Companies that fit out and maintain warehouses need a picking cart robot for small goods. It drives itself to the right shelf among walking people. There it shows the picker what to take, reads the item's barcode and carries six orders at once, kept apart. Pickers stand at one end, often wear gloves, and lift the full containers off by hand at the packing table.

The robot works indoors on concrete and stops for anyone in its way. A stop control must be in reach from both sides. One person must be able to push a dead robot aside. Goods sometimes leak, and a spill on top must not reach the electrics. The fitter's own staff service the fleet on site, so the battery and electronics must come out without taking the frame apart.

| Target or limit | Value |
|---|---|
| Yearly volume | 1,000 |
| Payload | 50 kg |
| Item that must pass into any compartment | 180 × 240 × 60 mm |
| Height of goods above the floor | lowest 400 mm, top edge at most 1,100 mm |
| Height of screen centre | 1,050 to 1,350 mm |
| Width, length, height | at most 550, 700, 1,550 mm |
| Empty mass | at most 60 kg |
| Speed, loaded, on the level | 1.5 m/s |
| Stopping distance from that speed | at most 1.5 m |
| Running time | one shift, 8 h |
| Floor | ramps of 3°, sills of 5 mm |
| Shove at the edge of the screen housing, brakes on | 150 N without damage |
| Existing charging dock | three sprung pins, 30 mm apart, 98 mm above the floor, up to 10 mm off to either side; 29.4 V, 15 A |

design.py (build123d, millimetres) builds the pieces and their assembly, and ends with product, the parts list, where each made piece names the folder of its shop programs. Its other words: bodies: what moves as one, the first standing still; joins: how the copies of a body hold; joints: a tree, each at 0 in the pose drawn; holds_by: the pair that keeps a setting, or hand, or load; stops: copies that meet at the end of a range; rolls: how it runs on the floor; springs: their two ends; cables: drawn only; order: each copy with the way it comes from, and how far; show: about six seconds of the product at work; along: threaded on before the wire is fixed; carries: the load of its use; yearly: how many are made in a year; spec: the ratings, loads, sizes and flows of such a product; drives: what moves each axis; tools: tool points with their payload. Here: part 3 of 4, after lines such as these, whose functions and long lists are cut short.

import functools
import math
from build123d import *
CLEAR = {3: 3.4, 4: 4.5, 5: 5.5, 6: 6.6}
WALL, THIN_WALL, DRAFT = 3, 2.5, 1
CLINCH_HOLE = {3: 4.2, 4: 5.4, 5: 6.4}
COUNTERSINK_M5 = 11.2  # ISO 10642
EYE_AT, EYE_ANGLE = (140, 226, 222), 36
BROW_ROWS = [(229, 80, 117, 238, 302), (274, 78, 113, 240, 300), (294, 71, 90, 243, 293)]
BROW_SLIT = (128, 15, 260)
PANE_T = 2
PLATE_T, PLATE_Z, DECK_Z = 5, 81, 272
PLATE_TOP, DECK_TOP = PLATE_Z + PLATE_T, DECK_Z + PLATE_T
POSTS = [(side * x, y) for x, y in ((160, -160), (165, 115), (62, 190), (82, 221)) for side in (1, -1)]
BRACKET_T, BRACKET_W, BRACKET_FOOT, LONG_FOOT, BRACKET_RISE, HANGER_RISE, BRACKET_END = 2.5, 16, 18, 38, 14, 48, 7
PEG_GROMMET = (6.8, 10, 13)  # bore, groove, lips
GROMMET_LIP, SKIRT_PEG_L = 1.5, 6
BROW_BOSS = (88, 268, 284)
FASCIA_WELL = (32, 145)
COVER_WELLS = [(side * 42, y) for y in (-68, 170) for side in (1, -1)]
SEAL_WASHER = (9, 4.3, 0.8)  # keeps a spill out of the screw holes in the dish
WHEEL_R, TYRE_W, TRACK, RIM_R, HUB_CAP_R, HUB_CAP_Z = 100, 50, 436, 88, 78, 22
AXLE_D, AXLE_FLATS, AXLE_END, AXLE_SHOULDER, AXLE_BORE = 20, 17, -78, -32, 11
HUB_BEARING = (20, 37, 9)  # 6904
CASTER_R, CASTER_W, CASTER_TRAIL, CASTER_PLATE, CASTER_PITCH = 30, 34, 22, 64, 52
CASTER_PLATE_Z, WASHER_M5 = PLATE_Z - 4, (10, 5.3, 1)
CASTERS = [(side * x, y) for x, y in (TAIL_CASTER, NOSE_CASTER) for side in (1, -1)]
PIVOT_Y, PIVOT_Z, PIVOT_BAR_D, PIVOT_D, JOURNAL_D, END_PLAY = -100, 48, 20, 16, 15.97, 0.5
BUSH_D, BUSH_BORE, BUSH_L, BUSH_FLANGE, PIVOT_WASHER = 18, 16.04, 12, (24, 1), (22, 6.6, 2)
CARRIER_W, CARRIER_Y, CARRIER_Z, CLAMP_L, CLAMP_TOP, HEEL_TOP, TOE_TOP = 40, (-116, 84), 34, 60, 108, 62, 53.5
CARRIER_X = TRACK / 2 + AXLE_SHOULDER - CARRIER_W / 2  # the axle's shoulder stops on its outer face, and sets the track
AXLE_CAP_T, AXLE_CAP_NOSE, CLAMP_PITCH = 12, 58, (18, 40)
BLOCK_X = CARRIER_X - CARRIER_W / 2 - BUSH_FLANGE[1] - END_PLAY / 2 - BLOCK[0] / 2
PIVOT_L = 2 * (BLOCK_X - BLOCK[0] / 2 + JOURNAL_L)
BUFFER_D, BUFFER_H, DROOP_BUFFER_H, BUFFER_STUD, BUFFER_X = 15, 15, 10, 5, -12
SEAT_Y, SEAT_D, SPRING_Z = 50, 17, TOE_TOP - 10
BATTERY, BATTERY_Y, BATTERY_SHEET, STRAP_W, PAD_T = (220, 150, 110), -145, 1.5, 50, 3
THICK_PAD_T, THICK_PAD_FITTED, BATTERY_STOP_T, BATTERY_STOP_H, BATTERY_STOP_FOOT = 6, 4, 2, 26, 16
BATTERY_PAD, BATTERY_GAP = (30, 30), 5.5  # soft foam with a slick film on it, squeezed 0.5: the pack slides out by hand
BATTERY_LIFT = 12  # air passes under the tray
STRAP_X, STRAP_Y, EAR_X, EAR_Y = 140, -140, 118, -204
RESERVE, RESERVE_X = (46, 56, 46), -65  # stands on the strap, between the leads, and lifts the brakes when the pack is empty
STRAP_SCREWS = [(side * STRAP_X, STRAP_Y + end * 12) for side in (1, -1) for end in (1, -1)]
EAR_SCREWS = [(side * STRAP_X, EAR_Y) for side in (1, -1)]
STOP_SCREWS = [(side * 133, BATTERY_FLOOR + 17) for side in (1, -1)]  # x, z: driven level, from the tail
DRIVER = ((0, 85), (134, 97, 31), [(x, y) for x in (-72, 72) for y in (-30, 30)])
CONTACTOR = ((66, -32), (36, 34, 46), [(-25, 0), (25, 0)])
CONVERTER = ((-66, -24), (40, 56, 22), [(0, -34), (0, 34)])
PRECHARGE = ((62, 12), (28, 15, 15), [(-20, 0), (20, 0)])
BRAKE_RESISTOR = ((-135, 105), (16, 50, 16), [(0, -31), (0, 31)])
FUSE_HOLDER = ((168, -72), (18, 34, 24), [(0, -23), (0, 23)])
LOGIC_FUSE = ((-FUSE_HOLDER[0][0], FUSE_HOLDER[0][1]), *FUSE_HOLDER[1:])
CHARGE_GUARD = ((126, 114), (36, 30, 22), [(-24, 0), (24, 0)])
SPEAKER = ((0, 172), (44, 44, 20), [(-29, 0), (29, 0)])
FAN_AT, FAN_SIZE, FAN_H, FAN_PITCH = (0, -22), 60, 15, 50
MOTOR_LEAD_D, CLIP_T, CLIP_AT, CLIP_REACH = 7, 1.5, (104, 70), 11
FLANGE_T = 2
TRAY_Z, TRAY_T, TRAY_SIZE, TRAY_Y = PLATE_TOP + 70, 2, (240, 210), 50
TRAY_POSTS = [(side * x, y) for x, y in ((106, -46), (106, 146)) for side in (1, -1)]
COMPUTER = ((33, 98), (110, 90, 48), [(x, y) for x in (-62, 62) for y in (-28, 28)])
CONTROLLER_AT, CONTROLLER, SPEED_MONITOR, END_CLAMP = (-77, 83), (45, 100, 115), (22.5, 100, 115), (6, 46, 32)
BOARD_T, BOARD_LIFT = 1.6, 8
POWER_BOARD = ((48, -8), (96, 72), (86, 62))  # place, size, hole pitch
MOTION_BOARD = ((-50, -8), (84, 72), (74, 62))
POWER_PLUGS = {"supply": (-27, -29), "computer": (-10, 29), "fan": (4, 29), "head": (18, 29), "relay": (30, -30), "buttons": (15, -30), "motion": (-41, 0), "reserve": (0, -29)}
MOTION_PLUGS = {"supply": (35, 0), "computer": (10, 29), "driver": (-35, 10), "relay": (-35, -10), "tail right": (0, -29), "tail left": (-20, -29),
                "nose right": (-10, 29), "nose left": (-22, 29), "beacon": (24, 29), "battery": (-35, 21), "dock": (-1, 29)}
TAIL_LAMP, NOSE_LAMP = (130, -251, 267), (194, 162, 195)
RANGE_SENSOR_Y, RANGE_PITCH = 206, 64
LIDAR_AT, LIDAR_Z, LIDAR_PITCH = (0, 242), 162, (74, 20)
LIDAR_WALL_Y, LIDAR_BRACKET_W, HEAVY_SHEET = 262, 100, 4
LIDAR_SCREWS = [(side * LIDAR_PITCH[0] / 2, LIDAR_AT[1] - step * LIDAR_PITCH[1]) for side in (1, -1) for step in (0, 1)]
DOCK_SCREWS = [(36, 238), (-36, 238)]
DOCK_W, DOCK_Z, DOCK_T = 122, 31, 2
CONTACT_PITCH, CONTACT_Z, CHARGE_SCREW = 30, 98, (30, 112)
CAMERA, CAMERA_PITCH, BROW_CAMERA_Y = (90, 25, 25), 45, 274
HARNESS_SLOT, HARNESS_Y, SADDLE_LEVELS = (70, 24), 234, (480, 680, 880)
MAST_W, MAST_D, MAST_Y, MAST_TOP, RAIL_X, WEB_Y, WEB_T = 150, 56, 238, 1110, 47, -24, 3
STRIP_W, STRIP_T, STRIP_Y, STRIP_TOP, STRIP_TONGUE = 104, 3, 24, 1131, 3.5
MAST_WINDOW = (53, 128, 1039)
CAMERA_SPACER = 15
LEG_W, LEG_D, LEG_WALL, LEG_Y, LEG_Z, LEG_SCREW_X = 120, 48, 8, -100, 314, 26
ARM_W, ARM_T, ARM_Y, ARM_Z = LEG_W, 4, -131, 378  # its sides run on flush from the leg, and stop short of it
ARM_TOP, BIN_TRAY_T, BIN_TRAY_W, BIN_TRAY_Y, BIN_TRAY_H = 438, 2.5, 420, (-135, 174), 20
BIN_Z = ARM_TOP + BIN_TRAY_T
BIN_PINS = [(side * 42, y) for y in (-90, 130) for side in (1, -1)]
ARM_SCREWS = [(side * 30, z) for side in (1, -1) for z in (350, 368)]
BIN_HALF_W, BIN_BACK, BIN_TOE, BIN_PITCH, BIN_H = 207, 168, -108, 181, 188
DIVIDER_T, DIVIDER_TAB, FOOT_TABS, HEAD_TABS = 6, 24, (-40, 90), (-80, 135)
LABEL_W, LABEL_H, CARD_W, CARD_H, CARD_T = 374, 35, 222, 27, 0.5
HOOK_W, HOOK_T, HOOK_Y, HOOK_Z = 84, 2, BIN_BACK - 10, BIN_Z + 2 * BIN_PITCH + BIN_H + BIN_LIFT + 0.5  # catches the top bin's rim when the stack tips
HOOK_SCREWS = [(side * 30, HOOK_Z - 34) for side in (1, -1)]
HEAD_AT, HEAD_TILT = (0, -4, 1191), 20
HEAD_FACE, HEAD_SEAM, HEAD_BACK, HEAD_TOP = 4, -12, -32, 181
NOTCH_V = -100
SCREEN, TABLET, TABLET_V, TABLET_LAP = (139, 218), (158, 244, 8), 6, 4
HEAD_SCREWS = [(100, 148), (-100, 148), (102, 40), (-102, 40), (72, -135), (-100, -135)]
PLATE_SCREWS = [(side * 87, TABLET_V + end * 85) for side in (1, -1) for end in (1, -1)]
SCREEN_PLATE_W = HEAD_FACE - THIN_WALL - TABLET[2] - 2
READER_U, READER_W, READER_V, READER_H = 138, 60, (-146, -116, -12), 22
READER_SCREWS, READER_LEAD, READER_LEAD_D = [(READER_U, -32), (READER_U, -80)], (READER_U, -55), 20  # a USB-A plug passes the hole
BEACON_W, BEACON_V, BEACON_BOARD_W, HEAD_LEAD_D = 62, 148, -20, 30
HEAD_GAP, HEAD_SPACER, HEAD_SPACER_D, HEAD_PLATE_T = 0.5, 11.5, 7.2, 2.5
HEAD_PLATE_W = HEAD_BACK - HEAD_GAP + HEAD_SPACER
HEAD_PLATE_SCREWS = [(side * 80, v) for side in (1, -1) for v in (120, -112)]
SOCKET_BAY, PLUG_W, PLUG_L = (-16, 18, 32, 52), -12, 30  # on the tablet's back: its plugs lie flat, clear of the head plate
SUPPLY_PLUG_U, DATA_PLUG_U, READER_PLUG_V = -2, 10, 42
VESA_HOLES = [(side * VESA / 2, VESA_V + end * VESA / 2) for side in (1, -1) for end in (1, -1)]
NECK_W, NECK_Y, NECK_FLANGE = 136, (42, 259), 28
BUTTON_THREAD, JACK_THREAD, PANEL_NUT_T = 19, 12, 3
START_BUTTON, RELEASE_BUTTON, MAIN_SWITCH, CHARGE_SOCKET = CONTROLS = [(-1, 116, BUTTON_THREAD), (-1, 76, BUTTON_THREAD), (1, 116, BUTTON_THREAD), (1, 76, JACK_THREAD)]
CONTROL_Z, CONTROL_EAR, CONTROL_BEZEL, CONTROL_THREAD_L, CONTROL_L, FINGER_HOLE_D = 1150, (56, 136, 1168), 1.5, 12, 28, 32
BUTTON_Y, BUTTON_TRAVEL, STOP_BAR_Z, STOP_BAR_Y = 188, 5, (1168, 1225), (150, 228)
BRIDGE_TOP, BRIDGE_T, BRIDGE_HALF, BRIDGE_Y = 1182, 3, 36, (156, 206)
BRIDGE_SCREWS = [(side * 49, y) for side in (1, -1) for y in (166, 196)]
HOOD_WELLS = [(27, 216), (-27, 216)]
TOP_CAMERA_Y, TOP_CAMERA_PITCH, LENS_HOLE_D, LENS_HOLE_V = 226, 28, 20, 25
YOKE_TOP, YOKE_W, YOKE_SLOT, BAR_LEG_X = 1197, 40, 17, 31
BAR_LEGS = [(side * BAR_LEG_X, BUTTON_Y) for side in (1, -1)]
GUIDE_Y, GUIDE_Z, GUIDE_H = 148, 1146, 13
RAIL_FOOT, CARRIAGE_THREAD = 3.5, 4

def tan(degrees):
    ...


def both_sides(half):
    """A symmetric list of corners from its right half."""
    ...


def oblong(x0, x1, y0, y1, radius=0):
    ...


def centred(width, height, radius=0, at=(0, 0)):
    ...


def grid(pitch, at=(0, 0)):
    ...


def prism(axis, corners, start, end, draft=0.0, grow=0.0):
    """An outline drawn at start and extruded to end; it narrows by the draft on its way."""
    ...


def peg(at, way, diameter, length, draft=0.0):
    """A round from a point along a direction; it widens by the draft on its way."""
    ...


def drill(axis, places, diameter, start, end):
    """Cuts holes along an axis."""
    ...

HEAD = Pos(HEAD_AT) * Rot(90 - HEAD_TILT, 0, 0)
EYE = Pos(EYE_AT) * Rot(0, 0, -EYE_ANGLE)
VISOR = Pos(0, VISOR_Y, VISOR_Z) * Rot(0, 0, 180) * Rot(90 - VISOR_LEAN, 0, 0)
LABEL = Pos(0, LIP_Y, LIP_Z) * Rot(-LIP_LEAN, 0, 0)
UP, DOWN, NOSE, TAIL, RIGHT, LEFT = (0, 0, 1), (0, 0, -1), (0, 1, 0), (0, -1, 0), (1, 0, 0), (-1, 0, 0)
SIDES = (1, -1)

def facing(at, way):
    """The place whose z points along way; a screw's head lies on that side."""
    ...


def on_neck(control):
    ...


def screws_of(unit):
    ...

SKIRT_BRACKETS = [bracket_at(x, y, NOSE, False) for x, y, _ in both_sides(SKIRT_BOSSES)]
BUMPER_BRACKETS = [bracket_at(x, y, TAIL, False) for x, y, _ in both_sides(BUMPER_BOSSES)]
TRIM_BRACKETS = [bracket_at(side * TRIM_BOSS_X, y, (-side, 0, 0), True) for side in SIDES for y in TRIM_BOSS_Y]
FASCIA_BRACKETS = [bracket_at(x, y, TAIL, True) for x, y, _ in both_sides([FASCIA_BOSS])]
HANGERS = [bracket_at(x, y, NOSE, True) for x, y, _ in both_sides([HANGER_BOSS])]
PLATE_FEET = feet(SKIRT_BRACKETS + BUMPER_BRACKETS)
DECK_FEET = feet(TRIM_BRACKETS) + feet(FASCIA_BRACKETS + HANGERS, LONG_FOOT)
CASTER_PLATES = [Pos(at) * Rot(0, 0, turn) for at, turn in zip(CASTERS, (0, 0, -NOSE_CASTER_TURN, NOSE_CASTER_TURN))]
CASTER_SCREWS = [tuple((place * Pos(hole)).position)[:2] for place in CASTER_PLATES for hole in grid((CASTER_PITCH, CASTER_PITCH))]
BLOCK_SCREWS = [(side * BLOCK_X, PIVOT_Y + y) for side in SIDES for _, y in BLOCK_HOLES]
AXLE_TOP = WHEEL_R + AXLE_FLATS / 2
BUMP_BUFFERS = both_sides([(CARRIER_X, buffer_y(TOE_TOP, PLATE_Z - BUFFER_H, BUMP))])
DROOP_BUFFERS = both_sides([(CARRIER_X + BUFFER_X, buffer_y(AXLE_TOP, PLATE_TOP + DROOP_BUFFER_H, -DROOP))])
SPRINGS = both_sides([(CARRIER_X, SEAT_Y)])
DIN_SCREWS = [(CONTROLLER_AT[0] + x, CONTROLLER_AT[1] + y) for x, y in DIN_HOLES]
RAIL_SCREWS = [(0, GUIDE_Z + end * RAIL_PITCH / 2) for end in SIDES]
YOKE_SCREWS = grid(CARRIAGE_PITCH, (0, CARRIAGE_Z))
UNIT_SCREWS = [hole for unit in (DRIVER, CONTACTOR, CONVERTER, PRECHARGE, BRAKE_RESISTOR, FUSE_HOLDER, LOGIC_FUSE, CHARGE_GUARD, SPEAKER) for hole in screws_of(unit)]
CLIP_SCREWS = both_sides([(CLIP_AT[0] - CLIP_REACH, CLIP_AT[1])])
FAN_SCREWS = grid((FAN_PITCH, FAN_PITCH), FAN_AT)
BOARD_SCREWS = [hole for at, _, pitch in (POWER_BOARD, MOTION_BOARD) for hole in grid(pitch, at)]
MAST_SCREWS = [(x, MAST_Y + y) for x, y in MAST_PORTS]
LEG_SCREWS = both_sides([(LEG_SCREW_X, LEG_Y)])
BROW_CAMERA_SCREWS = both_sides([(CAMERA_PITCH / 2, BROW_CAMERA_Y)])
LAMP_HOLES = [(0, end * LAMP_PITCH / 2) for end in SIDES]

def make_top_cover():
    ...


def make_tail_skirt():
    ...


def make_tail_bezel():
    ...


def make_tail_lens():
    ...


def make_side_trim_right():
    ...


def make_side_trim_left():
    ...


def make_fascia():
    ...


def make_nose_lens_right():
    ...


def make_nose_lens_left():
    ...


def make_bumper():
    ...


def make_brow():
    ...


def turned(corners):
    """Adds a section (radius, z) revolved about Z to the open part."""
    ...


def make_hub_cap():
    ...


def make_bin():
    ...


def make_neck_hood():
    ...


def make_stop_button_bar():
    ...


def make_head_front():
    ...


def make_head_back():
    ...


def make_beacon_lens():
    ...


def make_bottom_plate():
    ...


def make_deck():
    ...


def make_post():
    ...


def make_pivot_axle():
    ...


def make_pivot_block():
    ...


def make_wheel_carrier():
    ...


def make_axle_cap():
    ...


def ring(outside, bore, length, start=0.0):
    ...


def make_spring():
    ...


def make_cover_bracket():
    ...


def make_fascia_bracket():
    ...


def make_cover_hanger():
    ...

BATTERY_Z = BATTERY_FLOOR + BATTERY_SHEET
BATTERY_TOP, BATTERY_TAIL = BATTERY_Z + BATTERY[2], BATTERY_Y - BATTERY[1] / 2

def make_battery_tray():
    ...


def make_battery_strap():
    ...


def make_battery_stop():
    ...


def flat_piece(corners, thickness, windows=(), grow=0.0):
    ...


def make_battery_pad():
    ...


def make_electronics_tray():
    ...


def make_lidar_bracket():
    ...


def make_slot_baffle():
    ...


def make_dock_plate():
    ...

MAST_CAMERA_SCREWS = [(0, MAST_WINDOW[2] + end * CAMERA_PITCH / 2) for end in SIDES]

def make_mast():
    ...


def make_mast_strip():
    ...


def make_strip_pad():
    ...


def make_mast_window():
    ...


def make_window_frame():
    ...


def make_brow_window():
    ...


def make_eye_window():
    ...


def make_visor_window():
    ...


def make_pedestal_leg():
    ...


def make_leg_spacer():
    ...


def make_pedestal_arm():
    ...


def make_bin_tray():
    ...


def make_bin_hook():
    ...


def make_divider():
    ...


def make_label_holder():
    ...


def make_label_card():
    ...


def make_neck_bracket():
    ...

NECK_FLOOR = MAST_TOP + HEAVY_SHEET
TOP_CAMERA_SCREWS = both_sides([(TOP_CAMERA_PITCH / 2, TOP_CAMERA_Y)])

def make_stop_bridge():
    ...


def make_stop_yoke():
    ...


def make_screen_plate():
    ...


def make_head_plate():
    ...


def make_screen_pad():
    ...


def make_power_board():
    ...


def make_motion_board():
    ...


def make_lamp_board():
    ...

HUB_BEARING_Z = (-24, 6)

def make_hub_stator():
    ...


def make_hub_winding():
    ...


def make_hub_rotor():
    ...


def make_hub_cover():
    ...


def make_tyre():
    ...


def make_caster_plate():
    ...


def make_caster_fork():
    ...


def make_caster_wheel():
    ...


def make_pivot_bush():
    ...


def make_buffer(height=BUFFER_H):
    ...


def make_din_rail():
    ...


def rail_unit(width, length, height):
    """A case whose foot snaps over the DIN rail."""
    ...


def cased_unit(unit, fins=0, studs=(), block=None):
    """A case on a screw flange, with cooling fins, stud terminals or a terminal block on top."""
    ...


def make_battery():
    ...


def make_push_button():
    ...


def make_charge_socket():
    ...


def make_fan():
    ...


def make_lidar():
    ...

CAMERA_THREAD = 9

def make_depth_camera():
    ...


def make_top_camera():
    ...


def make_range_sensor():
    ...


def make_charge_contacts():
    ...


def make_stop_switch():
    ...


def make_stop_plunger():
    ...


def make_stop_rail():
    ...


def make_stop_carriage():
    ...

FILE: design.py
def make_tablet():
    level, (_, side, low, _) = PLUG_W - HEAD_FACE + THIN_WALL, SOCKET_BAY
    with BuildPart() as tablet:
        add(prism("Z", centred(*TABLET[:2], 10, (0, TABLET_V)), -TABLET[2], 0))
        add(prism("Z", centred(*SCREEN, 1), -1, 0, grow=1.1), mode=Mode.SUBTRACT)
        drill("Z", [(-10, SCREEN[1] / 2 + 9)], 4, -0.5, 0)
        add(prism("Z", oblong(*SOCKET_BAY, 1), level - 4.5, -TABLET[2]))
        add([peg((SUPPLY_PLUG_U, low, level), TAIL, 8, PLUG_L), prism("Y", centred(12, 6.5, 2, (DATA_PLUG_U, level)), low, low - PLUG_L),
             prism("X", centred(16, 8, 2, (READER_PLUG_V, level)), side, side + PLUG_L)])  # its DC, USB-C and USB-A plugs are drawn as part of it
    return tablet.part


READER_KEY = centred(22, 38, 3, (READER_U, -83))


def make_barcode_reader():
    with BuildPart() as reader:
        add(prism("Z", oblong(READER_U - READER_W / 2, READER_U + READER_W / 2, *READER_V[1:]), HEAD_FACE, HEAD_FACE + READER_H))
        fillet([e for e in reader.edges() if e.center().Z > HEAD_FACE + 1 and e.center().Y > READER_V[1] + 1], 7)
        add(prism("Z", oblong(READER_U - READER_W / 2, READER_U + READER_W / 2, READER_V[1], NOTCH_V - 2), HEAD_SEAM - 10, HEAD_FACE))
        drill("Z", READER_SCREWS, 3, HEAD_FACE, HEAD_FACE + CAMERA_THREAD)
    return reader.part


def make_reader_window():
    top = HEAD_FACE + READER_H
    with BuildPart() as window:
        add(prism("X", [(READER_V[1], top), (READER_V[0] + 8, top), (READER_V[0], HEAD_FACE - 4), (READER_V[0], HEAD_SEAM), (READER_V[1], HEAD_SEAM)], READER_U - READER_W / 2, READER_U + READER_W / 2))
        fillet([e for e in window.edges() if e.center().Y < READER_V[1] - 1 and e.center().Z > HEAD_SEAM + 1], 5)
        drill("Z", [(READER_U + u, READER_V[1] - 11) for u in (-4, 12)], 10, top - 1, top)
    return window.part


def make_reader_back():
    with BuildPart() as back:
        add(prism("Z", [(READER_U - READER_W / 2, READER_V[0], 5), (READER_U + READER_W / 2, READER_V[0], 5), (READER_U + READER_W / 2, READER_V[1]), (READER_U - READER_W / 2, READER_V[1])], HEAD_SEAM - 10, HEAD_SEAM))
        fillet([e for e in back.edges().group_by(Axis.Z)[0] if e.center().Y < READER_V[1] - 1], 4)
    return back.part


def make_grommet(panel):
    with BuildPart() as grommet:
        for start, length, more in ((-GROMMET_LIP, GROMMET_LIP, 5), (0, panel, 0), (panel, GROMMET_LIP, 5)):
            with BuildSketch(Plane.XY.offset(start)):
                SlotOverall(HARNESS_SLOT[0] + more, HARNESS_SLOT[1] + more)
                SlotOverall(HARNESS_SLOT[0] - 4, HARNESS_SLOT[1] - 4, mode=Mode.SUBTRACT)
            extrude(amount=length)
    return grommet.part


def make_peg_grommet():
    bore, groove, lips = (d / 2 for d in PEG_GROMMET)
    with BuildPart() as grommet:
        turned([(bore, 0), (bore + 1, -GROMMET_LIP), (lips, -GROMMET_LIP), (lips, 0), (groove, 0), (groove, BRACKET_T), (lips, BRACKET_T), (lips, BRACKET_T + GROMMET_LIP), (bore, BRACKET_T + GROMMET_LIP)])
    return grommet.part


def make_lead_clip():
    middle = (CLIP_REACH, -5, CLIP_T + MOTOR_LEAD_D / 2)
    with BuildPart() as clip:
        add([prism("Z", oblong(-5, CLIP_REACH, -5, 5), 0, 2 * CLIP_T), peg(middle, NOSE, MOTOR_LEAD_D + 2 * CLIP_T, 10)])
        add(peg(middle, NOSE, MOTOR_LEAD_D, 10), mode=Mode.SUBTRACT)
        drill("Z", [(0, 0)], CLEAR[4], 0, 2 * CLIP_T)
    return clip.part


def make_harness_saddle():
    return flat_piece(oblong(-34, 34, 0, 24, 2), 10, [oblong(-32, 32, 2, 22, 1)])


def make_hexagon(flats, bore, length):
    with BuildPart() as nut:
        with BuildSketch():
            RegularPolygon(flats / 2, 6, major_radius=False)
            Circle(bore / 2, mode=Mode.SUBTRACT)
        extrude(amount=length)
    return nut.part


def make_tray_standoff():
    length = TRAY_Z - PLATE_TOP
    with BuildPart() as standoff:
        add(make_hexagon(8, 4, length))
        add(peg((0, 0, -6), UP, 4, length - 4))
    return standoff.part


def make_clinch_nut(d, body):
    with BuildPart() as nut:
        turned([(d / 2, -0.9), (CLINCH_HOLE[d] / 2, -0.9), (CLINCH_HOLE[d] / 2, 0), (body / 2, 0), (body / 2, 2), (d / 2, 2)])
    return nut.part


def make_leg_screw():
    with BuildPart() as screw:
        turned([(0, -50), (2, -50), (2.5, -49.5), (2.5, 2.5 - COUNTERSINK_M5 / 2), (COUNTERSINK_M5 / 2, 0), (0, 0)])
        with BuildSketch():
            RegularPolygon(1.5, 6, major_radius=False)
        extrude(amount=-2, mode=Mode.SUBTRACT)
    return screw.part


def make_set_screw():
    with BuildPart() as screw:
        turned([(0, -12), (2, -12), (3, -11), (3, 0), (0, 0)])
        with BuildSketch():
            RegularPolygon(1.5, 6, major_radius=False)
        extrude(amount=-3.5, mode=Mode.SUBTRACT)
    return screw.part


def make_screw(d, length, head_d, head_h, socket, crown, point=0.0):
    """A screw with a hexagon socket; crown is the radius of its head's edge."""
    tip = [(0.1 * d, -length), (d / 2, point - length)] if point else [(0.38 * d, -length), (d / 2, 0.12 * d - length)]
    with BuildPart() as screw:
        turned([(0, -length), *tip, (d / 2, 0), (head_d / 2, 0), (head_d / 2, head_h, crown), (0, head_h)])
        with BuildSketch(Plane.XY.offset(head_h)):
            RegularPolygon(socket / 2, 6, major_radius=False)
        extrude(amount=-0.55 * head_h, mode=Mode.SUBTRACT)
    return screw.part


# ---------------------------------------------------------------- Assembly

HUBS = [Pos(side * TRACK / 2, 0, WHEEL_R) * Rot(0, side * 90, 0) for side in SIDES]
CARRIERS = [Pos(side * CARRIER_X, 0, 0) for side in SIDES]
BRACKETS = SKIRT_BRACKETS + BUMPER_BRACKETS + TRIM_BRACKETS
BOSS_SCREWS = [place * facing((0, BRACKET_T, BRACKET_RISE), NOSE) for place in BRACKETS + FASCIA_BRACKETS + HANGERS]
LAMPS = [*(Pos(at) * Rot(90, 0, 0) for at in both_sides([TAIL_LAMP])), *(Pos(at) * Rot(-90, 0, 0) for at in both_sides([NOSE_LAMP])),
         HEAD * Pos(0, BEACON_V, BEACON_BOARD_W) * Rot(180, 0, 90)]
EYES = [EYE * Pos(0, PANE_T, 0) * Rot(90, 0, 0), Pos(-EYE_AT[0], *EYE_AT[1:]) * Rot(0, 0, 180 + EYE_ANGLE) * Rot(90, 0, 0)]
RANGE_SENSORS = [Pos(side * EYE_AT[0], RANGE_SENSOR_Y, EYE_AT[2]) for side in SIDES]
TIERS = [Pos(0, 0, BIN_Z + tier * BIN_PITCH) for tier in range(3)]
CARD = LABEL * Pos(0, -1, LABEL_H / 2 - 0.2) * Rot(90, 0, 0)
BOARD_Z = TRAY_Z + TRAY_T + BOARD_LIFT
BEHIND_EAR = facing((0, 0, -HEAVY_SHEET), DOWN)
WEB_INSIDE = MAST_Y + WEB_Y + WEB_T
MAST_CAMERA_Y = WEB_INSIDE + CAMERA_SPACER + CAMERA[1] / 2

if __name__ == "__main__":
    cap_m6x20, sunk_m5x50, cap_m5x16, cap_m4x20 = make_screw(6, 20, 10, 6, 5, 0.5), make_leg_screw(), make_screw(5, 16, 8.5, 5, 4, 0.5), make_screw(4, 20, 7, 4, 3, 0.4)
    cap_m3x6, cap_m3x8, cap_m3x25 = (make_screw(3, length, 5.5, 3, 2.5, 0.3) for length in (6, 8, 25))
    button_m6x16, button_m5x8, button_m5x10 = make_screw(6, 16, 10.5, 3.3, 4, 2.8), make_screw(5, 8, 9.5, 2.75, 3, 2.4), make_screw(5, 10, 9.5, 2.75, 3, 2.4)

    button_m6x12, button_m4x8, button_m4x12 = make_screw(6, 12, 10.5, 3.3, 4, 2.8), make_screw(4, 8, 7.6, 2.2, 2.5, 1.9), make_screw(4, 12, 7.6, 2.2, 2.5, 1.9)
    cap_m6x25, tapping = make_screw(6, 25, 10, 6, 5, 0.5), make_screw(3.5, 9.5, 6.6, 2.9, 2.5, 1.4, point=2.8)
    post, spring, carrier, axle_cap, droop_buffer = make_post(), make_spring(), make_wheel_carrier(), make_axle_cap(), make_buffer(DROOP_BUFFER_H)
    pivot_block, set_screw, bush, pivot_washer, buffer = make_pivot_block(), make_set_screw(), make_pivot_bush(), ring(*PIVOT_WASHER), make_buffer()
    stator, winding, rotor, hub_cover, tyre, hub_cap = make_hub_stator(), make_hub_winding(), make_hub_rotor(), make_hub_cover(), make_tyre(), make_hub_cap()
    hub_bearing, brake, encoder, seal = ring(HUB_BEARING[1], HUB_BEARING[0], HUB_BEARING[2]), ring(84, AXLE_D, 13, -14.5), ring(46, AXLE_D, 3.5, 1.5), ring(30, AXLE_D - 1.2, 4.5, -29)
    caster_plate, caster_fork, caster_wheel, washer = make_caster_plate(), make_caster_fork(), make_caster_wheel(), ring(*WASHER_M5)
    bracket, fascia_bracket, hanger = make_cover_bracket(), make_fascia_bracket(), make_cover_hanger()
    lamp_board, eye_window, range_sensor = make_lamp_board(), make_eye_window(), make_range_sensor()
    tray_standoff, board_standoff, clinch_nut, leg_spacer = make_tray_standoff(), ring(CLINCH_HOLE[3], 3, TRAY_T + BOARD_LIFT), make_clinch_nut(4, 7.9), make_leg_spacer()
    clinch_m5, peg_grommet, lead_clip, saddle, head_spacer = make_clinch_nut(5, 8.7), make_peg_grommet(), make_lead_clip(), make_harness_saddle(), ring(HEAD_SPACER_D, CLEAR[4], HEAD_SPACER + HEAD_PLATE_T)
    depth_camera, camera_spacer, battery_pad, battery_spacer = make_depth_camera(), ring(8, 3.2, CAMERA_SPACER), make_battery_pad(), ring(10, 4.3, BATTERY_LIFT)
    end_clamp, seal_washer, push_button, button_nut = rail_unit(*END_CLAMP), ring(*SEAL_WASHER), make_push_button(), make_hexagon(22, BUTTON_THREAD, PANEL_NUT_T)
    tote, divider, label_holder, card = make_bin(), make_divider(), make_label_holder(), make_label_card()

    assembly = Compound(children=[
        Location() * make_bottom_plate(),  # Bottom plate-1
        Location() * make_deck(),  # Deck-1
        *[Pos(x, y, PLATE_TOP) * post for x, y in POSTS],  # Post
        *[facing((x, y, z), way) * button_m6x16 for z, way in ((PLATE_Z, DOWN), (DECK_TOP, UP)) for x, y in POSTS],  # Frame screw
        *[place * caster_plate for place in CASTER_PLATES],  # Caster plate
        *[Pos(x, y) * caster_fork for x, y in CASTERS],  # Caster fork
        *[facing((x, y - CASTER_TRAIL, CASTER_R), RIGHT) * caster_wheel for x, y in CASTERS],  # Caster wheel
        *[facing((x, y, CASTER_PLATE_Z), DOWN) * washer for x, y in CASTER_SCREWS],  # Caster washer
        *[facing((x, y, CASTER_PLATE_Z - WASHER_M5[2]), DOWN) * button_m5x10 for x, y in CASTER_SCREWS],  # Caster screw
        *[place * carrier for place in CARRIERS],  # Wheel carrier
        *[place * facing((end * CARRIER_W / 2, PIVOT_Y, PIVOT_Z), (end, 0, 0)) * bush for place in CARRIERS for end in SIDES],  # Pivot bush
        facing((-PIVOT_L / 2, PIVOT_Y, PIVOT_Z), RIGHT) * make_pivot_axle(),  # Pivot axle-1
        *[facing((side * PIVOT_L / 2, PIVOT_Y, PIVOT_Z), (side, 0, 0)) * pivot_washer for side in SIDES],  # Pivot washer
        *[facing((side * (PIVOT_L / 2 + PIVOT_WASHER[2]), PIVOT_Y, PIVOT_Z), (side, 0, 0)) * button_m6x12 for side in SIDES],  # Pivot screw
        *[Pos(side * BLOCK_X, PIVOT_Y) * pivot_block for side in SIDES],  # Pivot block
        *[facing((side * BLOCK_X, PIVOT_Y - JOURNAL_D / 2 - 12, PIVOT_Z), TAIL) * set_screw for side in SIDES],  # Set screw
        *[Pos(x, y, PLATE_TOP) * button_m6x16 for x, y in BLOCK_SCREWS],  # Block screw
        *[Pos(x, y, PLATE_Z) * buffer for x, y in BUMP_BUFFERS],  # Buffer
        *[facing((x, y, PLATE_TOP), DOWN) * droop_buffer for x, y in DROOP_BUFFERS],  # Droop buffer
        *[Pos(x, y, SPRING_Z) * spring for x, y in SPRINGS],  # Spring
        *[facing((x, y, PLATE_Z), DOWN) * button_m6x12 for x, y in SPRINGS],  # Spring seat screw
        *[place * Pos(0, 0, AXLE_TOP) * axle_cap for place in CARRIERS],  # Axle cap
        *[place * Pos(x, y, AXLE_TOP + AXLE_CAP_T) * cap_m6x25 for place in CARRIERS for x, y in grid(CLAMP_PITCH)],  # Axle screw
        *[place * stator for place in HUBS],  # Hub stator
        *[place * winding for place in HUBS],  # Hub winding
        *[place * brake for place in HUBS],  # Hub brake
        *[place * encoder for place in HUBS],  # Hub encoder
        *[place * Pos(0, 0, z) * hub_bearing for place in HUBS for z in HUB_BEARING_Z],  # Hub bearing
        *[place * rotor for place in HUBS],  # Hub rotor
        *[place * hub_cover for place in HUBS],  # Hub cover
        *[place * seal for place in HUBS],  # Hub seal
        *[place * tyre for place in HUBS],  # Tyre
        *[place * Pos(0, 0, HUB_CAP_Z) * hub_cap for place in HUBS],  # Hub cap
        *[place * Pos(0, 0, HUB_CAP_Z + THIN_WALL) * button_m5x8 for place in HUBS],  # Hub cap screw
        Location() * make_battery_tray(),  # Battery tray-1
        Pos(0, BATTERY_Y, BATTERY_Z) * make_battery(),  # Battery-1
        *[Pos(x, y, PLATE_TOP) * battery_spacer for x, y in STRAP_SCREWS + EAR_SCREWS],  # Battery spacer
        facing((0, STRAP_Y, BATTERY_TOP + BATTERY_GAP), DOWN) * battery_pad,  # Battery pad-1
        *[facing((side * (BATTERY[0] / 2 + BATTERY_GAP), STRAP_Y, BATTERY_Z + BATTERY[2] / 2), (-side, 0, 0)) * battery_pad for side in SIDES],  # Battery pad
        Location() * make_battery_strap(),  # Battery strap-1
        Pos(RESERVE_X, STRAP_Y, BATTERY_TOP + BATTERY_GAP + BATTERY_SHEET) * flat_piece(centred(*RESERVE[:2], 4), RESERVE[2]),  # Reserve battery-1
        *[Pos(x, y, z) * cap_m4x20 for places, z in ((STRAP_SCREWS, BATTERY_Z + BATTERY_SHEET), (EAR_SCREWS, BATTERY_Z)) for x, y in places],  # Battery tray screw
        Location() * make_battery_stop(),  # Battery stop-1
        *[facing((x, BATTERY_TAIL + BATTERY_SHEET, z), NOSE) * clinch_nut for x, z in STOP_SCREWS],  # Battery stop nut
        *[facing((x, BATTERY_TAIL - BATTERY_STOP_T, z), TAIL) * button_m4x8 for x, z in STOP_SCREWS],  # Battery stop screw
        *[Pos(x, y, PLATE_TOP) * Rot(0, 0, turn) * lead_clip for (x, y), turn in zip(CLIP_SCREWS, (0, 180))],  # Lead clip
        *[Pos(x, y, PLATE_TOP + 2 * CLIP_T) * button_m4x8 for x, y in CLIP_SCREWS],  # Clip screw
        Pos(*DRIVER[0], PLATE_TOP) * cased_unit(DRIVER, fins=15, block=centred(124, 12, 1, (0, -41))),  # Servo driver-1
        Pos(*CONTACTOR[0], PLATE_TOP) * cased_unit(CONTACTOR, studs=both_sides([(10, 4)])),  # Contactor-1
        Pos(*CONVERTER[0], PLATE_TOP) * cased_unit(CONVERTER),  # Converter-1
        Pos(*PRECHARGE[0], PLATE_TOP) * cased_unit(PRECHARGE),  # Precharge resistor-1
        Pos(*BRAKE_RESISTOR[0], PLATE_TOP) * cased_unit(BRAKE_RESISTOR),  # Braking resistor-1
        Pos(*FUSE_HOLDER[0], PLATE_TOP) * cased_unit(FUSE_HOLDER),  # Fuse holder-1
        Pos(*LOGIC_FUSE[0], PLATE_TOP) * cased_unit(LOGIC_FUSE),  # Logic fuse holder-1
        Pos(*CHARGE_GUARD[0], PLATE_TOP) * cased_unit(CHARGE_GUARD),  # Charge diode-1
        Pos(*SPEAKER[0], PLATE_TOP) * cased_unit(SPEAKER),  # Speaker-1
        *[Pos(x, y, PLATE_TOP + FLANGE_T) * button_m4x8 for x, y in UNIT_SCREWS],  # Unit screw
        Pos(*FAN_AT, PLATE_TOP) * make_fan(),  # Fan-1
        *[Pos(x, y, PLATE_TOP + FAN_H) * cap_m4x20 for x, y in FAN_SCREWS],  # Fan screw
        *[Pos(x, y, PLATE_TOP) * tray_standoff for x, y in TRAY_POSTS],  # Tray standoff
        Location() * make_electronics_tray(),  # Electronics tray-1
        *[Pos(x, y, TRAY_Z + TRAY_T) * button_m4x8 for x, y in TRAY_POSTS],  # Tray screw
        *[Pos(x, y, TRAY_Z) * board_standoff for x, y in BOARD_SCREWS],  # Board standoff
        *[facing((x, y, TRAY_Z), DOWN) * clinch_nut for x, y in screws_of(COMPUTER)],  # Clinch nut
        Pos(*POWER_BOARD[0], BOARD_Z) * make_power_board(),  # Power board-1
        Pos(*MOTION_BOARD[0], BOARD_Z) * make_motion_board(),  # Motion board-1
        *[Pos(x, y, BOARD_Z + BOARD_T) * cap_m3x8 for x, y in BOARD_SCREWS],  # Board screw
        Pos(*COMPUTER[0], TRAY_Z + TRAY_T) * cased_unit(COMPUTER, fins=12),  # Computer-1
        *[Pos(x, y, TRAY_Z + TRAY_T + FLANGE_T) * button_m4x8 for x, y in screws_of(COMPUTER)],  # Computer screw
        Pos(*CONTROLLER_AT, TRAY_Z + TRAY_T) * make_din_rail(),  # DIN rail-1
        *[facing((x, y, TRAY_Z), DOWN) * clinch_nut for x, y in DIN_SCREWS],  # DIN rail nut
        *[Pos(x, y, TRAY_Z + TRAY_T + 1) * button_m4x8 for x, y in DIN_SCREWS],  # DIN rail screw
        Pos(*CONTROLLER_AT, TRAY_Z + TRAY_T) * Pos(-SPEED_MONITOR[0] / 2, 0) * rail_unit(*CONTROLLER),  # Safety relay-1
        Pos(*CONTROLLER_AT, TRAY_Z + TRAY_T) * Pos(CONTROLLER[0] / 2, 0) * rail_unit(*SPEED_MONITOR),  # Speed monitor-1
        *[Pos(*CONTROLLER_AT, TRAY_Z + TRAY_T) * Pos(side * (CONTROLLER[0] + SPEED_MONITOR[0] + END_CLAMP[0]) / 2, 0) * end_clamp for side in SIDES],  # End clamp
        Location() * make_lidar_bracket(),  # Lidar bracket-1
        Location() * make_slot_baffle(),  # Slot baffle-1
        Pos(*LIDAR_AT, LIDAR_Z) * make_lidar(),  # Lidar-1
        *[Pos(x, y, LIDAR_Z + FLANGE_T) * button_m4x8 for x, y in LIDAR_SCREWS],  # Lidar screw
        Pos(0, LIDAR_WALL_Y, 0) * make_charge_contacts(),  # Charge contacts-1
        *[facing((x, LIDAR_WALL_Y - HEAVY_SHEET, z), TAIL) * button_m4x8 for x, z in both_sides([CHARGE_SCREW])],  # Contact screw
        Location() * make_dock_plate(),  # Dock plate-1
        *[facing((x, y, PLATE_Z - DOCK_T), DOWN) * button_m4x12 for x, y in DOCK_SCREWS],  # Dock screw
        Pos(0, BROW_CAMERA_Y, DECK_Z - CAMERA[2] / 2) * depth_camera,  # Depth camera-1
        *[Pos(x, y, DECK_TOP) * cap_m3x8 for x, y in BROW_CAMERA_SCREWS],  # Camera screw
        Pos(0, HARNESS_Y, DECK_Z) * make_grommet(PLATE_T),  # Deck grommet-1
        Location() * make_top_cover(),  # Top cover-1
        *[Pos(x, y, DECK_TOP + WALL) * seal_washer for x, y in COVER_WELLS],  # Cover washer
        *[Pos(x, y, DECK_TOP + WALL + SEAL_WASHER[2]) * button_m4x8 for x, y in COVER_WELLS],  # Cover screw
        Location() * make_tail_skirt(),  # Tail skirt-1
        Location() * make_tail_bezel(),  # Tail bezel-1
        Location() * make_tail_lens(),  # Tail lens-1
        Location() * make_side_trim_right(),  # Side trim right-1
        Location() * make_side_trim_left(),  # Side trim left-1
        Location() * make_fascia(),  # Fascia-1
        *[facing((x, LIDAR_WALL_Y + THIN_WALL, z), NOSE) * button_m4x8 for x, z in both_sides([FASCIA_WELL])],  # Fascia screw
        Location() * make_nose_lens_right(),  # Nose lens right-1
        Location() * make_nose_lens_left(),  # Nose lens left-1
        *[place * eye_window for place in EYES],  # Eye window
        *[place * range_sensor for place in RANGE_SENSORS],  # Range sensor
        *[place * facing((0, -FLANGE_T, end * RANGE_PITCH / 2), TAIL) * tapping for place in RANGE_SENSORS for end in SIDES],  # Sensor screw
        Location() * make_bumper(),  # Bumper-1
        Location() * make_brow(),  # Brow-1
        Pos(0, BROW_ROWS[-1][0] - THIN_WALL, BROW_SLIT[2]) * Rot(90, 0, 0) * make_brow_window(),  # Brow window-1
        *[facing((x, y - THIN_WALL, z), TAIL) * tapping for x, y, z in both_sides([BROW_BOSS])],  # Brow screw
        *[place * bracket for place in BRACKETS],  # Cover bracket
        *[place * fascia_bracket for place in FASCIA_BRACKETS],  # Fascia bracket
        *[place * hanger for place in HANGERS],  # Cover hanger
        *[place * facing((0, 0, HANGER_RISE), NOSE) * peg_grommet for place in HANGERS],  # Peg grommet
        *[place * tapping for place in BOSS_SCREWS],  # Boss screw
        *[facing((x, y, PLATE_Z - BRACKET_T), DOWN) * button_m4x8 for x, y in PLATE_FEET],  # Bracket screw
        *[Pos(x, y, DECK_TOP + BRACKET_T) * button_m4x8 for x, y in DECK_FEET],  # Bracket screw
        *[place * Pos(0, 0, -BOARD_T) * lamp_board for place in LAMPS],  # Lamp board
        *[place * facing((x, y, -BOARD_T), DOWN) * tapping for place in LAMPS for x, y in LAMP_HOLES],  # Lamp screw
        Pos(0, MAST_Y, DECK_TOP) * make_mast(),  # Mast-1
        *[facing((x, y, z), way) * cap_m6x20 for z, way in ((DECK_Z, DOWN), (NECK_FLOOR, UP)) for x, y in MAST_SCREWS],  # Mast screw
        *[facing((x, WEB_INSIDE, z), NOSE) * clinch_m5 for x, z in ARM_SCREWS + HOOK_SCREWS],  # Mast nut
        *[Pos(0, WEB_INSIDE, z) * saddle for z in SADDLE_LEVELS],  # Harness saddle
        Pos(0, MAST_Y + STRIP_Y, DECK_TOP) * make_strip_pad(),  # Strip pad-1
        Pos(0, MAST_Y + STRIP_Y + STRIP_T / 2, DECK_TOP) * Rot(90, 0, 0) * make_mast_strip(),  # Mast strip-1
        Pos(0, MAST_Y + STRIP_Y - STRIP_T / 2, MAST_WINDOW[2]) * Rot(90, 0, 0) * make_mast_window(),  # Mast window-1
        Pos(0, MAST_Y + STRIP_Y + STRIP_T / 2, MAST_WINDOW[2]) * Rot(-90, 0, 0) * make_window_frame(),  # Window frame-1
        Pos(0, MAST_CAMERA_Y, MAST_WINDOW[2]) * Rot(0, 90, 0) * depth_camera,  # Depth camera-2
        *[facing((x, WEB_INSIDE, z), NOSE) * camera_spacer for x, z in MAST_CAMERA_SCREWS],  # Camera spacer
        *[facing((x, MAST_Y + WEB_Y, z), TAIL) * cap_m3x25 for x, z in MAST_CAMERA_SCREWS],  # Spacer screw
        *[Pos(x, y, DECK_TOP) * leg_spacer for x, y in LEG_SCREWS],  # Leg spacer
        Pos(0, LEG_Y, LEG_Z) * make_pedestal_leg(),  # Pedestal leg-1
        *[Pos(x, y, LEG_Z + LEG_WALL) * sunk_m5x50 for x, y in LEG_SCREWS],  # Leg screw
        Location() * make_pedestal_arm(),  # Pedestal arm-1
        *[facing((x, y, ARM_TOP - ARM_T), DOWN) * clinch_m5 for x, y in BIN_PINS[2:]],  # Arm nut
        *[facing((x, MAST_Y + WEB_Y - ARM_T, z), TAIL) * button_m5x10 for x, z in ARM_SCREWS],  # Arm screw
        Location() * make_bin_tray(),  # Bin tray-1
        *[Pos(x, y, BIN_Z) * cap_m5x16 for x, y in BIN_PINS],  # Bin tray screw
        *[tier * tote for tier in TIERS],  # Bin
        *[tier * Location(Plane.YZ.offset(-DIVIDER_T / 2)) * divider for tier in TIERS],  # Divider
        *[tier * LABEL * label_holder for tier in TIERS],  # Label holder
        TIERS[0] * CARD * card,  # Red card-1
        TIERS[1] * CARD * card,  # Yellow card-1
        TIERS[2] * CARD * card,  # Blue card-1
        Location() * make_bin_hook(),  # Bin hook-1
        *[facing((x, MAST_Y + WEB_Y - HOOK_T, z), TAIL) * button_m5x10 for x, z in HOOK_SCREWS],  # Hook screw
        Location() * make_neck_bracket(),  # Neck bracket-1
        Pos(0, HARNESS_Y, MAST_TOP) * make_grommet(HEAVY_SHEET),  # Neck grommet-1
        on_neck(START_BUTTON) * push_button,  # Start button-1
        on_neck(RELEASE_BUTTON) * push_button,  # Brake release switch-1
        on_neck(MAIN_SWITCH) * push_button,  # Main switch-1
        on_neck(CHARGE_SOCKET) * make_charge_socket(),  # Charge socket-1
        *[on_neck(control) * BEHIND_EAR * button_nut for control in CONTROLS[:3]],  # Button nut
        on_neck(CHARGE_SOCKET) * BEHIND_EAR * make_hexagon(15, JACK_THREAD, PANEL_NUT_T),  # Socket nut-1
        Location() * make_stop_bridge(),  # Stop bridge-1
        *[Pos(x, y, NECK_FLOOR + BRIDGE_T) * button_m4x8 for x, y in BRIDGE_SCREWS],  # Bridge screw
        *[facing((x, y, BRIDGE_TOP - BRIDGE_T), DOWN) * clinch_nut for x, y in HOOD_WELLS],  # Clinch nut
        Pos(0, BUTTON_Y, BRIDGE_TOP) * make_stop_switch(),  # Stop switch-1
        Pos(0, BUTTON_Y, BRIDGE_TOP) * make_stop_plunger(),  # Stop plunger-1
        facing((0, BUTTON_Y, BRIDGE_TOP - BRIDGE_T), DOWN) * make_hexagon(27, 22, 5),  # Switch nut-1
        Pos(0, TOP_CAMERA_Y, BRIDGE_TOP - BRIDGE_T) * make_top_camera(),  # Top camera-1
        *[Pos(x, y, BRIDGE_TOP) * cap_m3x8 for x, y in TOP_CAMERA_SCREWS],  # Camera screw
        Location() * make_neck_hood(),  # Neck hood-1
        VISOR * make_visor_window(),  # Visor window-1
        *[Pos(x, y, BRIDGE_TOP + THIN_WALL) * button_m4x8 for x, y in HOOD_WELLS],  # Hood screw
        Location() * make_stop_button_bar(),  # Stop button bar-1
        *[Pos(x, y, YOKE_TOP + THIN_WALL) * button_m4x8 for x, y in BAR_LEGS],  # Bar screw
        Location() * make_stop_rail(),  # Stop rail-1
        *[facing((x, GUIDE_Y - RAIL_FOOT, z), TAIL) * cap_m3x8 for x, z in RAIL_SCREWS],  # Rail screw
        Location() * make_stop_carriage(),  # Stop carriage-1
        Location() * make_stop_yoke(),  # Stop yoke-1
        *[facing((x, GUIDE_Y - GUIDE_H - BRIDGE_T, z), TAIL) * cap_m3x6 for x, z in YOKE_SCREWS],  # Yoke screw
        HEAD * make_head_back(),  # Head back-1
        HEAD * Pos(0, 0, HEAD_PLATE_W) * make_head_plate(),  # Head plate-1
        *[HEAD * Pos(u, v, HEAD_PLATE_W + HEAD_PLATE_T) * tapping for u, v in HEAD_PLATE_SCREWS],  # Head plate screw
        *[HEAD * Pos(u, v, HEAD_BACK - HEAD_GAP) * head_spacer for u, v in VESA_HOLES],  # Head spacer
        *[HEAD * Pos(u, v, HEAD_PLATE_W + HEAD_PLATE_T) * cap_m4x20 for u, v in VESA_HOLES],  # Neck screw
        HEAD * make_head_front(),  # Head front-1
        *[HEAD * facing((u, v, HEAD_SEAM - THIN_WALL), DOWN) * tapping for u, v in HEAD_SCREWS],  # Head screw
        HEAD * make_beacon_lens(),  # Beacon lens-1
        HEAD * Pos(0, 0, HEAD_FACE - THIN_WALL) * make_tablet(),  # Tablet-1
        HEAD * Pos(0, 0, HEAD_FACE - THIN_WALL - 1) * flat_piece(centred(*SCREEN, 1), 1),  # Touchscreen-1
        HEAD * Pos(0, 0, SCREEN_PLATE_W) * make_screen_pad(),  # Screen pad-1
        HEAD * Pos(0, 0, SCREEN_PLATE_W - TRAY_T) * make_screen_plate(),  # Screen plate-1
        *[HEAD * facing((u, v, SCREEN_PLATE_W - TRAY_T), DOWN) * tapping for u, v in PLATE_SCREWS],  # Plate screw
        HEAD * make_barcode_reader(),  # Barcode reader-1
        HEAD * make_reader_window(),  # Reader window-1
        HEAD * make_reader_back(),  # Reader back-1
        HEAD * Pos(0, 0, HEAD_FACE + READER_H) * flat_piece(READER_KEY, 1),  # Reader key-1
        *[HEAD * facing((u, v, HEAD_FACE - THIN_WALL), DOWN) * cap_m3x8 for u, v in READER_SCREWS],  # Reader screw
    ])


# ---------------------------------------------------------------- Product

def each(name, *numbers):
    """Copies by number: each("Post", 6) is the first six, each("Post", 3, 4) the third to the fourth."""
    first, last = (1, *numbers)[-2:]
    return [f"{name}-{n}" for n in range(first, last + 1)]


def made(material, finish, *names):
    return {name: {"folder": name.lower().replace(" ", "_"), "material": material, "finish": finish} for name in names}


def standard(kind, *names):
    return {name: {"bought": kind} for name in names}


def locked(kind, *names):
    """Machine screws are bought with a locking patch; liquid thread lock would crack the covers."""
    return standard(kind + " with nylon locking patch", *names)


def unit(kind, material, finish, grams, *threads):
    return {"bought": kind, "material": material, "finish": finish, "grams": grams, **({"threads": list(threads)} if threads else {})}


def thread(d, pitch, start, way, length, male=False):
    return {"male": male, "d": d, "pitch": pitch, "from": list(start), "to": list(Vector(start) + Vector(way) * length)}


def put(copies, way, travel=40):
    return {"put": [copies] if isinstance(copies, str) else copies, "from": list(way), "travel": travel}


def aside(name, steps, way, travel):
    """A group that is built on the bench and then fitted."""
    return [{"group": name, "steps": steps}, put("@" + name, way, travel)]


def in_head(u, v, w):
    return tuple((HEAD * Pos(u, v, w)).position)


def lead(d, colour, *corners):
    """A cable on the frame: straight runs between corners that are rounded to 3.6 diameters."""
    points = [Vector(c) for c in corners]
    ways = [(b - a).normalized() for a, b in zip(points, points[1:])]
    stations = [(points[0], ways[0])]
    for point, come, go in zip(points[1:], ways, ways[1:]):
        leg = 3.6 * d * tan(come.get_angle(go) / 2)
        stations += [(point - come * leg, come), (point + go * leg, go)]
    stations.append((points[-1], ways[-1]))
    return {"d": d, "finish": colour + " rubber", "through": [["frame", [round(v, 2) for v in at], [round(v, 4) for v in way]] for at, way in stations]}


def two_cores(*corners):
    """A red and a black wire side by side."""
    points, cores = [Vector(c) for c in corners], []
    for colour, shift in (("red", Vector(0.9, 0.7, 0.7)), ("black", Vector(-0.9, -0.7, -0.7))):
        first, last = (end + shift.project_to_plane(Plane((0, 0, 0), z_dir=near - end)) for end, near in (points[:2], points[:-3:-1]))
        cores.append(lead(1.5, colour, first, *(point + shift for point in points[1:-1]), last))
    return cores


def plug(board, plugs, name, height):
    """From a board's socket straight up to a height."""
    x, y = (a + b for a, b in zip(board[0], plugs[name]))
    return (x, y, BOARD_Z + BOARD_T), (x, y, height)


def up_the_mast(x):
    """From the computer to the grommet in the deck."""
    return (x, 143, 190), (x, 170, 190), (x, 185, 250), (x, HARNESS_Y, 250)


def motor_lead(hand, side):
    """From the hollow axle in a slack quarter turn to its clip on the plate, and on to the servo driver."""
    (x, y), z, inward = CLIP_AT, PLATE_TOP + CLIP_T + MOTOR_LEAD_D / 2, [-side, 0, 0]
    return {"d": MOTOR_LEAD_D, "finish": "black rubber",
            "through": [*([f"{hand} carrier", [side * at, 1.5, WHEEL_R], inward] for at in (AXLE_MOUTH + 3, AXLE_MOUTH - 8)), [f"{hand} carrier", [side * x, 29.5, WHEEL_R], NOSE],
                        *(["frame", [side * x, at, z], NOSE] for at in (y - 5, y + 5)), *(["frame", [side * at, y + 30, z + 6], inward] for at in (x - 25, DRIVER[1][0] / 2))]}


def from_relay(column, row):
    """From a terminal of the safety relay over the tray's edge and down under the tray."""
    x, y = ((-104, 22), (-92, 12))[column]
    top, edge, low = 260 - 8 * row, 6 * row - 148, 132 + 4 * row
    return (x, RELAY_TAIL, top), (x, y, top), (edge, y, top), (edge, y, low)

def axle_lead(hand, colour, *corners):
    """A thin lead whose last straight moves with the hollow axle."""
    cable = lead(2.5, colour, *corners)
    for point in cable["through"][-2:]:
        point[0] = f"{hand} carrier"
    return cable


def brake_lead(hand, side, *corners):
    """From the safety relay into the hollow axle, beside the motor lead."""
    return axle_lead(hand, "yellow", *corners, (side * 112, -3.6, WHEEL_R), (side * (AXLE_MOUTH + 3), -3.6, WHEEL_R))


def speed_lead(hand, side, x):
    """From the speed monitor round the tray's edge and into the hollow axle."""
    y, z = -2.6, WHEEL_R + 3
    return axle_lead(hand, "grey", (x, RELAY_NOSE, 196), (x, 162, 196), (x, 162, 132), (side * 70, 100, 132), (side * 96, 40, 126), (side * 96, y, 126), (side * 118, y, z), (side * (AXLE_MOUTH + 3), y, z))


def to_control(control, x, along, up):
    """The last corner and the end of a lead that turns outward to a terminal on a control's back."""
    side, y, _ = control
    return [(side * at, y + along, CONTROL_Z + up) for at in (x, NECK_W / 2 - CONTROL_L)]


def through_neck(x, z, u, v):
    """Along the neck, past the stop bar's guide, and into the head."""
    return (x, 120, z), in_head(u, v, -65), in_head(u, v, PLUG_W)


AXLE_MOUTH = TRACK / 2 + AXLE_END
BACK_ROW = HARNESS_Y - 6  # of leads in the mast
RELAY_TAIL, RELAY_NOSE = (CONTROLLER_AT[1] + end * CONTROLLER[1] / 2 for end in (-1, 1))
power_plug, motion_plug = functools.partial(plug, POWER_BOARD, POWER_PLUGS), functools.partial(plug, MOTION_BOARD, MOTION_PLUGS)
FACE_OUT, FACE_UP = (Vector(in_head(*way)) - Vector(HEAD_AT) for way in (UP, NOSE))
LABEL_DOWN = (LABEL * Pos(DOWN)).position - LABEL.position

WHITE, BLACK, RED, BIN_GREY, SMOKED = "#f1eff0 plastic", "#161618 plastic", "#d9222a plastic", "#74756e plastic", "#101014 plastic"
GREY_PAINT, DARK_PAINT = "#77777a paint", "#252527 paint"
HUB_MOTOR = "8 inch brushless hub servo motor 24 V 150 W, 7 N m rated, 21 N m peak, 200 rpm, with 4096-count encoder, Hall sensors and 8 N m spring brake"
CASTER = "swivel plate castor 60 x 34, polyurethane, ball bearing, 60 kg"
STOP_SWITCH = "emergency stop button, 22 mm latching push-pull switch with 30 mm mushroom, 3 NC, 24 V 3 A"
BALL_GUIDE = "miniature linear ball guide MGN12C, rail 60"
TABLET_UNIT = "10.1 inch touchscreen tablet for building in, 12 V 6 W, with USB host; starts when powered"
READER = "2D barcode reader, USB 5 V 1.5 W"
HANDS = ("right", "left")
CARDS = ("Red card-1", "Yellow card-1", "Blue card-1")


def hub_fixed(n):
    return [f"Hub stator-{n}", f"Hub winding-{n}", f"Hub brake-{n}", f"Hub encoder-{n}", *each("Hub bearing", 2 * n - 1, 2 * n)]


def hub_turning(n):
    return [f"Hub rotor-{n}", f"Hub cover-{n}", f"Hub seal-{n}", f"Tyre-{n}"]


def caster(n):
    """One screw of a nose caster lies over its wheel as drawn: the fork is swivelled aside for the driver"""
    steps = [put([f"Caster plate-{n}", f"Caster fork-{n}", f"Caster wheel-{n}"], DOWN)]
    for name in ("Caster washer", "Caster screw"):
        for k in range(4 * n - 3, 4 * n + 1):
            across, along, _ = Vector(CASTER_SCREWS[k - 1]) - Vector(CASTERS[n - 1])
            steps.append(put(f"{name}-{k}", DOWN, 90) if abs(across) > CASTER_W / 2 or along > 0 else
                         {"put": [f"{name}-{k}"], "path": [[0, 0, -12], [math.copysign(30, across), -20, 0], [0, 0, -80]]})
    return steps


def swing_carrier(n, outward):
    return [*aside(f"carrier {n}", [{"put": [f"Wheel carrier-{n}"]}, put(f"Pivot bush-{2 * n - 1}", RIGHT), put(f"Pivot bush-{2 * n}", LEFT), put(f"Spring-{n}", UP, 70)], outward, 80),
            put(f"Pivot washer-{n}", outward), put(f"Pivot screw-{n}", outward)]


def drive_wheel(n, outward):
    """The motor is pushed home to its shoulder, then clamped."""
    return [put(hub_fixed(n) + hub_turning(n), outward, 80), put(f"Axle cap-{n}", UP, 200), put(each("Axle screw", 4 * n - 3, 4 * n), UP, 200),
            put(f"Hub cap-{n}", outward), put(f"Hub cap screw-{n}", outward)]


def side_trim(n, outward):
    brackets = (7 + 2 * n, 8 + 2 * n)
    inward = -Vector(outward)
    return [*aside(f"trim {n}", [{"put": [f"Side trim {HANDS[n - 1]}-1"]}, put(each("Cover bracket", *brackets), inward), put(each("Boss screw", *brackets), inward)], outward, 100),
            put(each("Bracket screw", *brackets), UP)]


product = {
    "name": "Warehouse picking cart robot (autonomous mobile robot)",
    "yearly": 1000,
    "pieces": {
        **made("structural steel S355", DARK_PAINT, "Bottom plate", "Deck"),
        **made("mild steel S235", DARK_PAINT, "Lidar bracket"),
        **made("mild steel S235", GREY_PAINT, "Pedestal arm", "Neck bracket", "Bin hook"),
        **made("aluminium 5052-H32", GREY_PAINT, "Bin tray"),
        **made("aluminium 5052-H32", DARK_PAINT, "Slot baffle"),
        **made("structural steel S355", "zinc steel", "Axle cap"),
        **made("mild steel S235", "zinc steel", "Cover bracket", "Fascia bracket", "Cover hanger", "Stop bridge", "Stop yoke"),
        **made("free-cutting steel 11SMnPb30", "zinc steel", "Pivot axle"),
        **made("steel DC01", "zinc steel", "Battery tray", "Battery strap", "Battery stop", "Dock plate"),
        **made("aluminium 5052-H32", "aluminium", "Electronics tray", "Screen plate"),
        **made("aluminium 6061-T6", "aluminium", "Pivot block", "Wheel carrier", "Leg spacer", "Head plate"),
        **made("aluminium 6061-T6", "#1b1b1d anodised", "Post"),
        **made("aluminium 6063-T6", GREY_PAINT, "Mast", "Pedestal leg"),
        **made("spring steel", "blackened steel", "Spring"),
        **made("PC-ABS", WHITE, "Top cover", "Tail skirt", "Bumper", "Brow", "Head front", "Head back"),
        **made("ABS", WHITE, "Hub cap", "Mast strip", "Window frame"),
        **made("ABS", BLACK, "Tail bezel", "Side trim right", "Side trim left", "Fascia"),
        **made("ABS", "#77777a plastic", "Neck hood"),
        **made("ABS", RED, "Stop button bar"),
        **made("acrylic", "#a5141c plastic", "Tail lens"),
        **made("acrylic", "#ff3028 plastic", "Nose lens right", "Nose lens left"),
        **made("acrylic", "#5e0f18 plastic", "Eye window"),
        **made("acrylic", "#c4c2c8 plastic", "Beacon lens"),
        **made("acrylic", SMOKED, "Mast window", "Brow window", "Visor window"),
        **made("PP", BIN_GREY, "Bin", "Divider"),
        **made("foam", "black foam", "Battery pad", "Screen pad", "Strip pad"),
        **made("FR4", "green plastic", "Power board", "Motion board", "Lamp board"),
        **made("PVC", WHITE, "Label holder"),
        **{name + " card": {"folder": "label_card", "material": "PET", "finish": colour + " plastic"} for name, colour in (("Red", "#e8353c"), ("Yellow", "#ecc832"), ("Blue", "#1489e0"))},
        "Hub stator": unit(HUB_MOTOR, "steel", "steel", 1250),
        "Hub winding": unit(HUB_MOTOR, "copper", "copper", 400),
        "Hub brake": unit(HUB_MOTOR, "steel", "blackened steel", 320),
        "Hub encoder": unit(HUB_MOTOR, "FR4", "green plastic", 10),
        "Hub bearing": unit(HUB_MOTOR, "steel", "steel", 37),
        "Hub rotor": unit(HUB_MOTOR, "aluminium", "#6e161c paint", 900, thread(5, 0.8, (0, 0, HUB_CAP_Z), DOWN, 6)),
        "Hub cover": unit(HUB_MOTOR, "aluminium", DARK_PAINT, 200),
        "Hub seal": unit(HUB_MOTOR, "rubber NBR", "black rubber", 4),
        "Tyre": unit(HUB_MOTOR, "rubber", "black rubber", 360),
        "Caster plate": unit(CASTER, "steel", "zinc steel", 160),
        "Caster fork": unit(CASTER, "steel", "blackened steel", 130),
        "Caster wheel": unit(CASTER, "PA6", "#55585a plastic", 90),
        "Pivot bush": unit("flanged plain bush, steel with PTFE lining, 16 x 18 x 12", "steel", "steel", 6),
        "Buffer": unit("polyurethane buffer 15 x 15, 90 Shore A, with M4 stud", "TPU", "black rubber", 5, thread(4, 0.7, (0, 0, 0), UP, BUFFER_STUD, male=True)),
        "Droop buffer": unit("polyurethane buffer 15 x 10, 90 Shore A, with M4 stud", "TPU", "black rubber", 4, thread(4, 0.7, (0, 0, 0), UP, BUFFER_STUD, male=True)),
        "Battery": unit("lithium-ion battery pack 25.9 V 40 Ah (7S8P of 21700) with protection board (BMS), thermistor and CAN", "ABS", "#24406e plastic", 5300),
        "Reserve battery": unit("lithium-ion battery pack 25.9 V 0.8 Ah, 2 A (7S1P of 14500) with protection board (BMS), on reclosable tape", "ABS", "#24406e plastic", 190),
        "Servo driver": unit("dual servo motor driver 24 V, 2 x 15 A, 30 A peak, CAN, with a quick-stop input, two safe-torque-off inputs and a braking chopper", "aluminium", DARK_PAINT, 420),
        "Contactor": unit("DC contactor 60 A with mirror contact, coil 24 V 2 W with suppressor", "PA6", BLACK, 130),
        "Safety relay": unit("configurable two-channel safety relay for DIN rail, 24 V 3 W, with safe outputs, relay contacts and a side bus", "PA6", "#e6c619 plastic", 330),
        "Speed monitor": unit("safe speed and ramp monitor for two axes, on the safety relay's side bus, 24 V 2 W", "PA6", "#e6c619 plastic", 130),
        "DIN rail": unit("top-hat rail 35 x 7.5 x 82, EN 60715", "steel", "zinc steel", 28),
        "End clamp": unit("snap-on end clamp for 35 mm rail", "PA6", "#77777a plastic", 6),
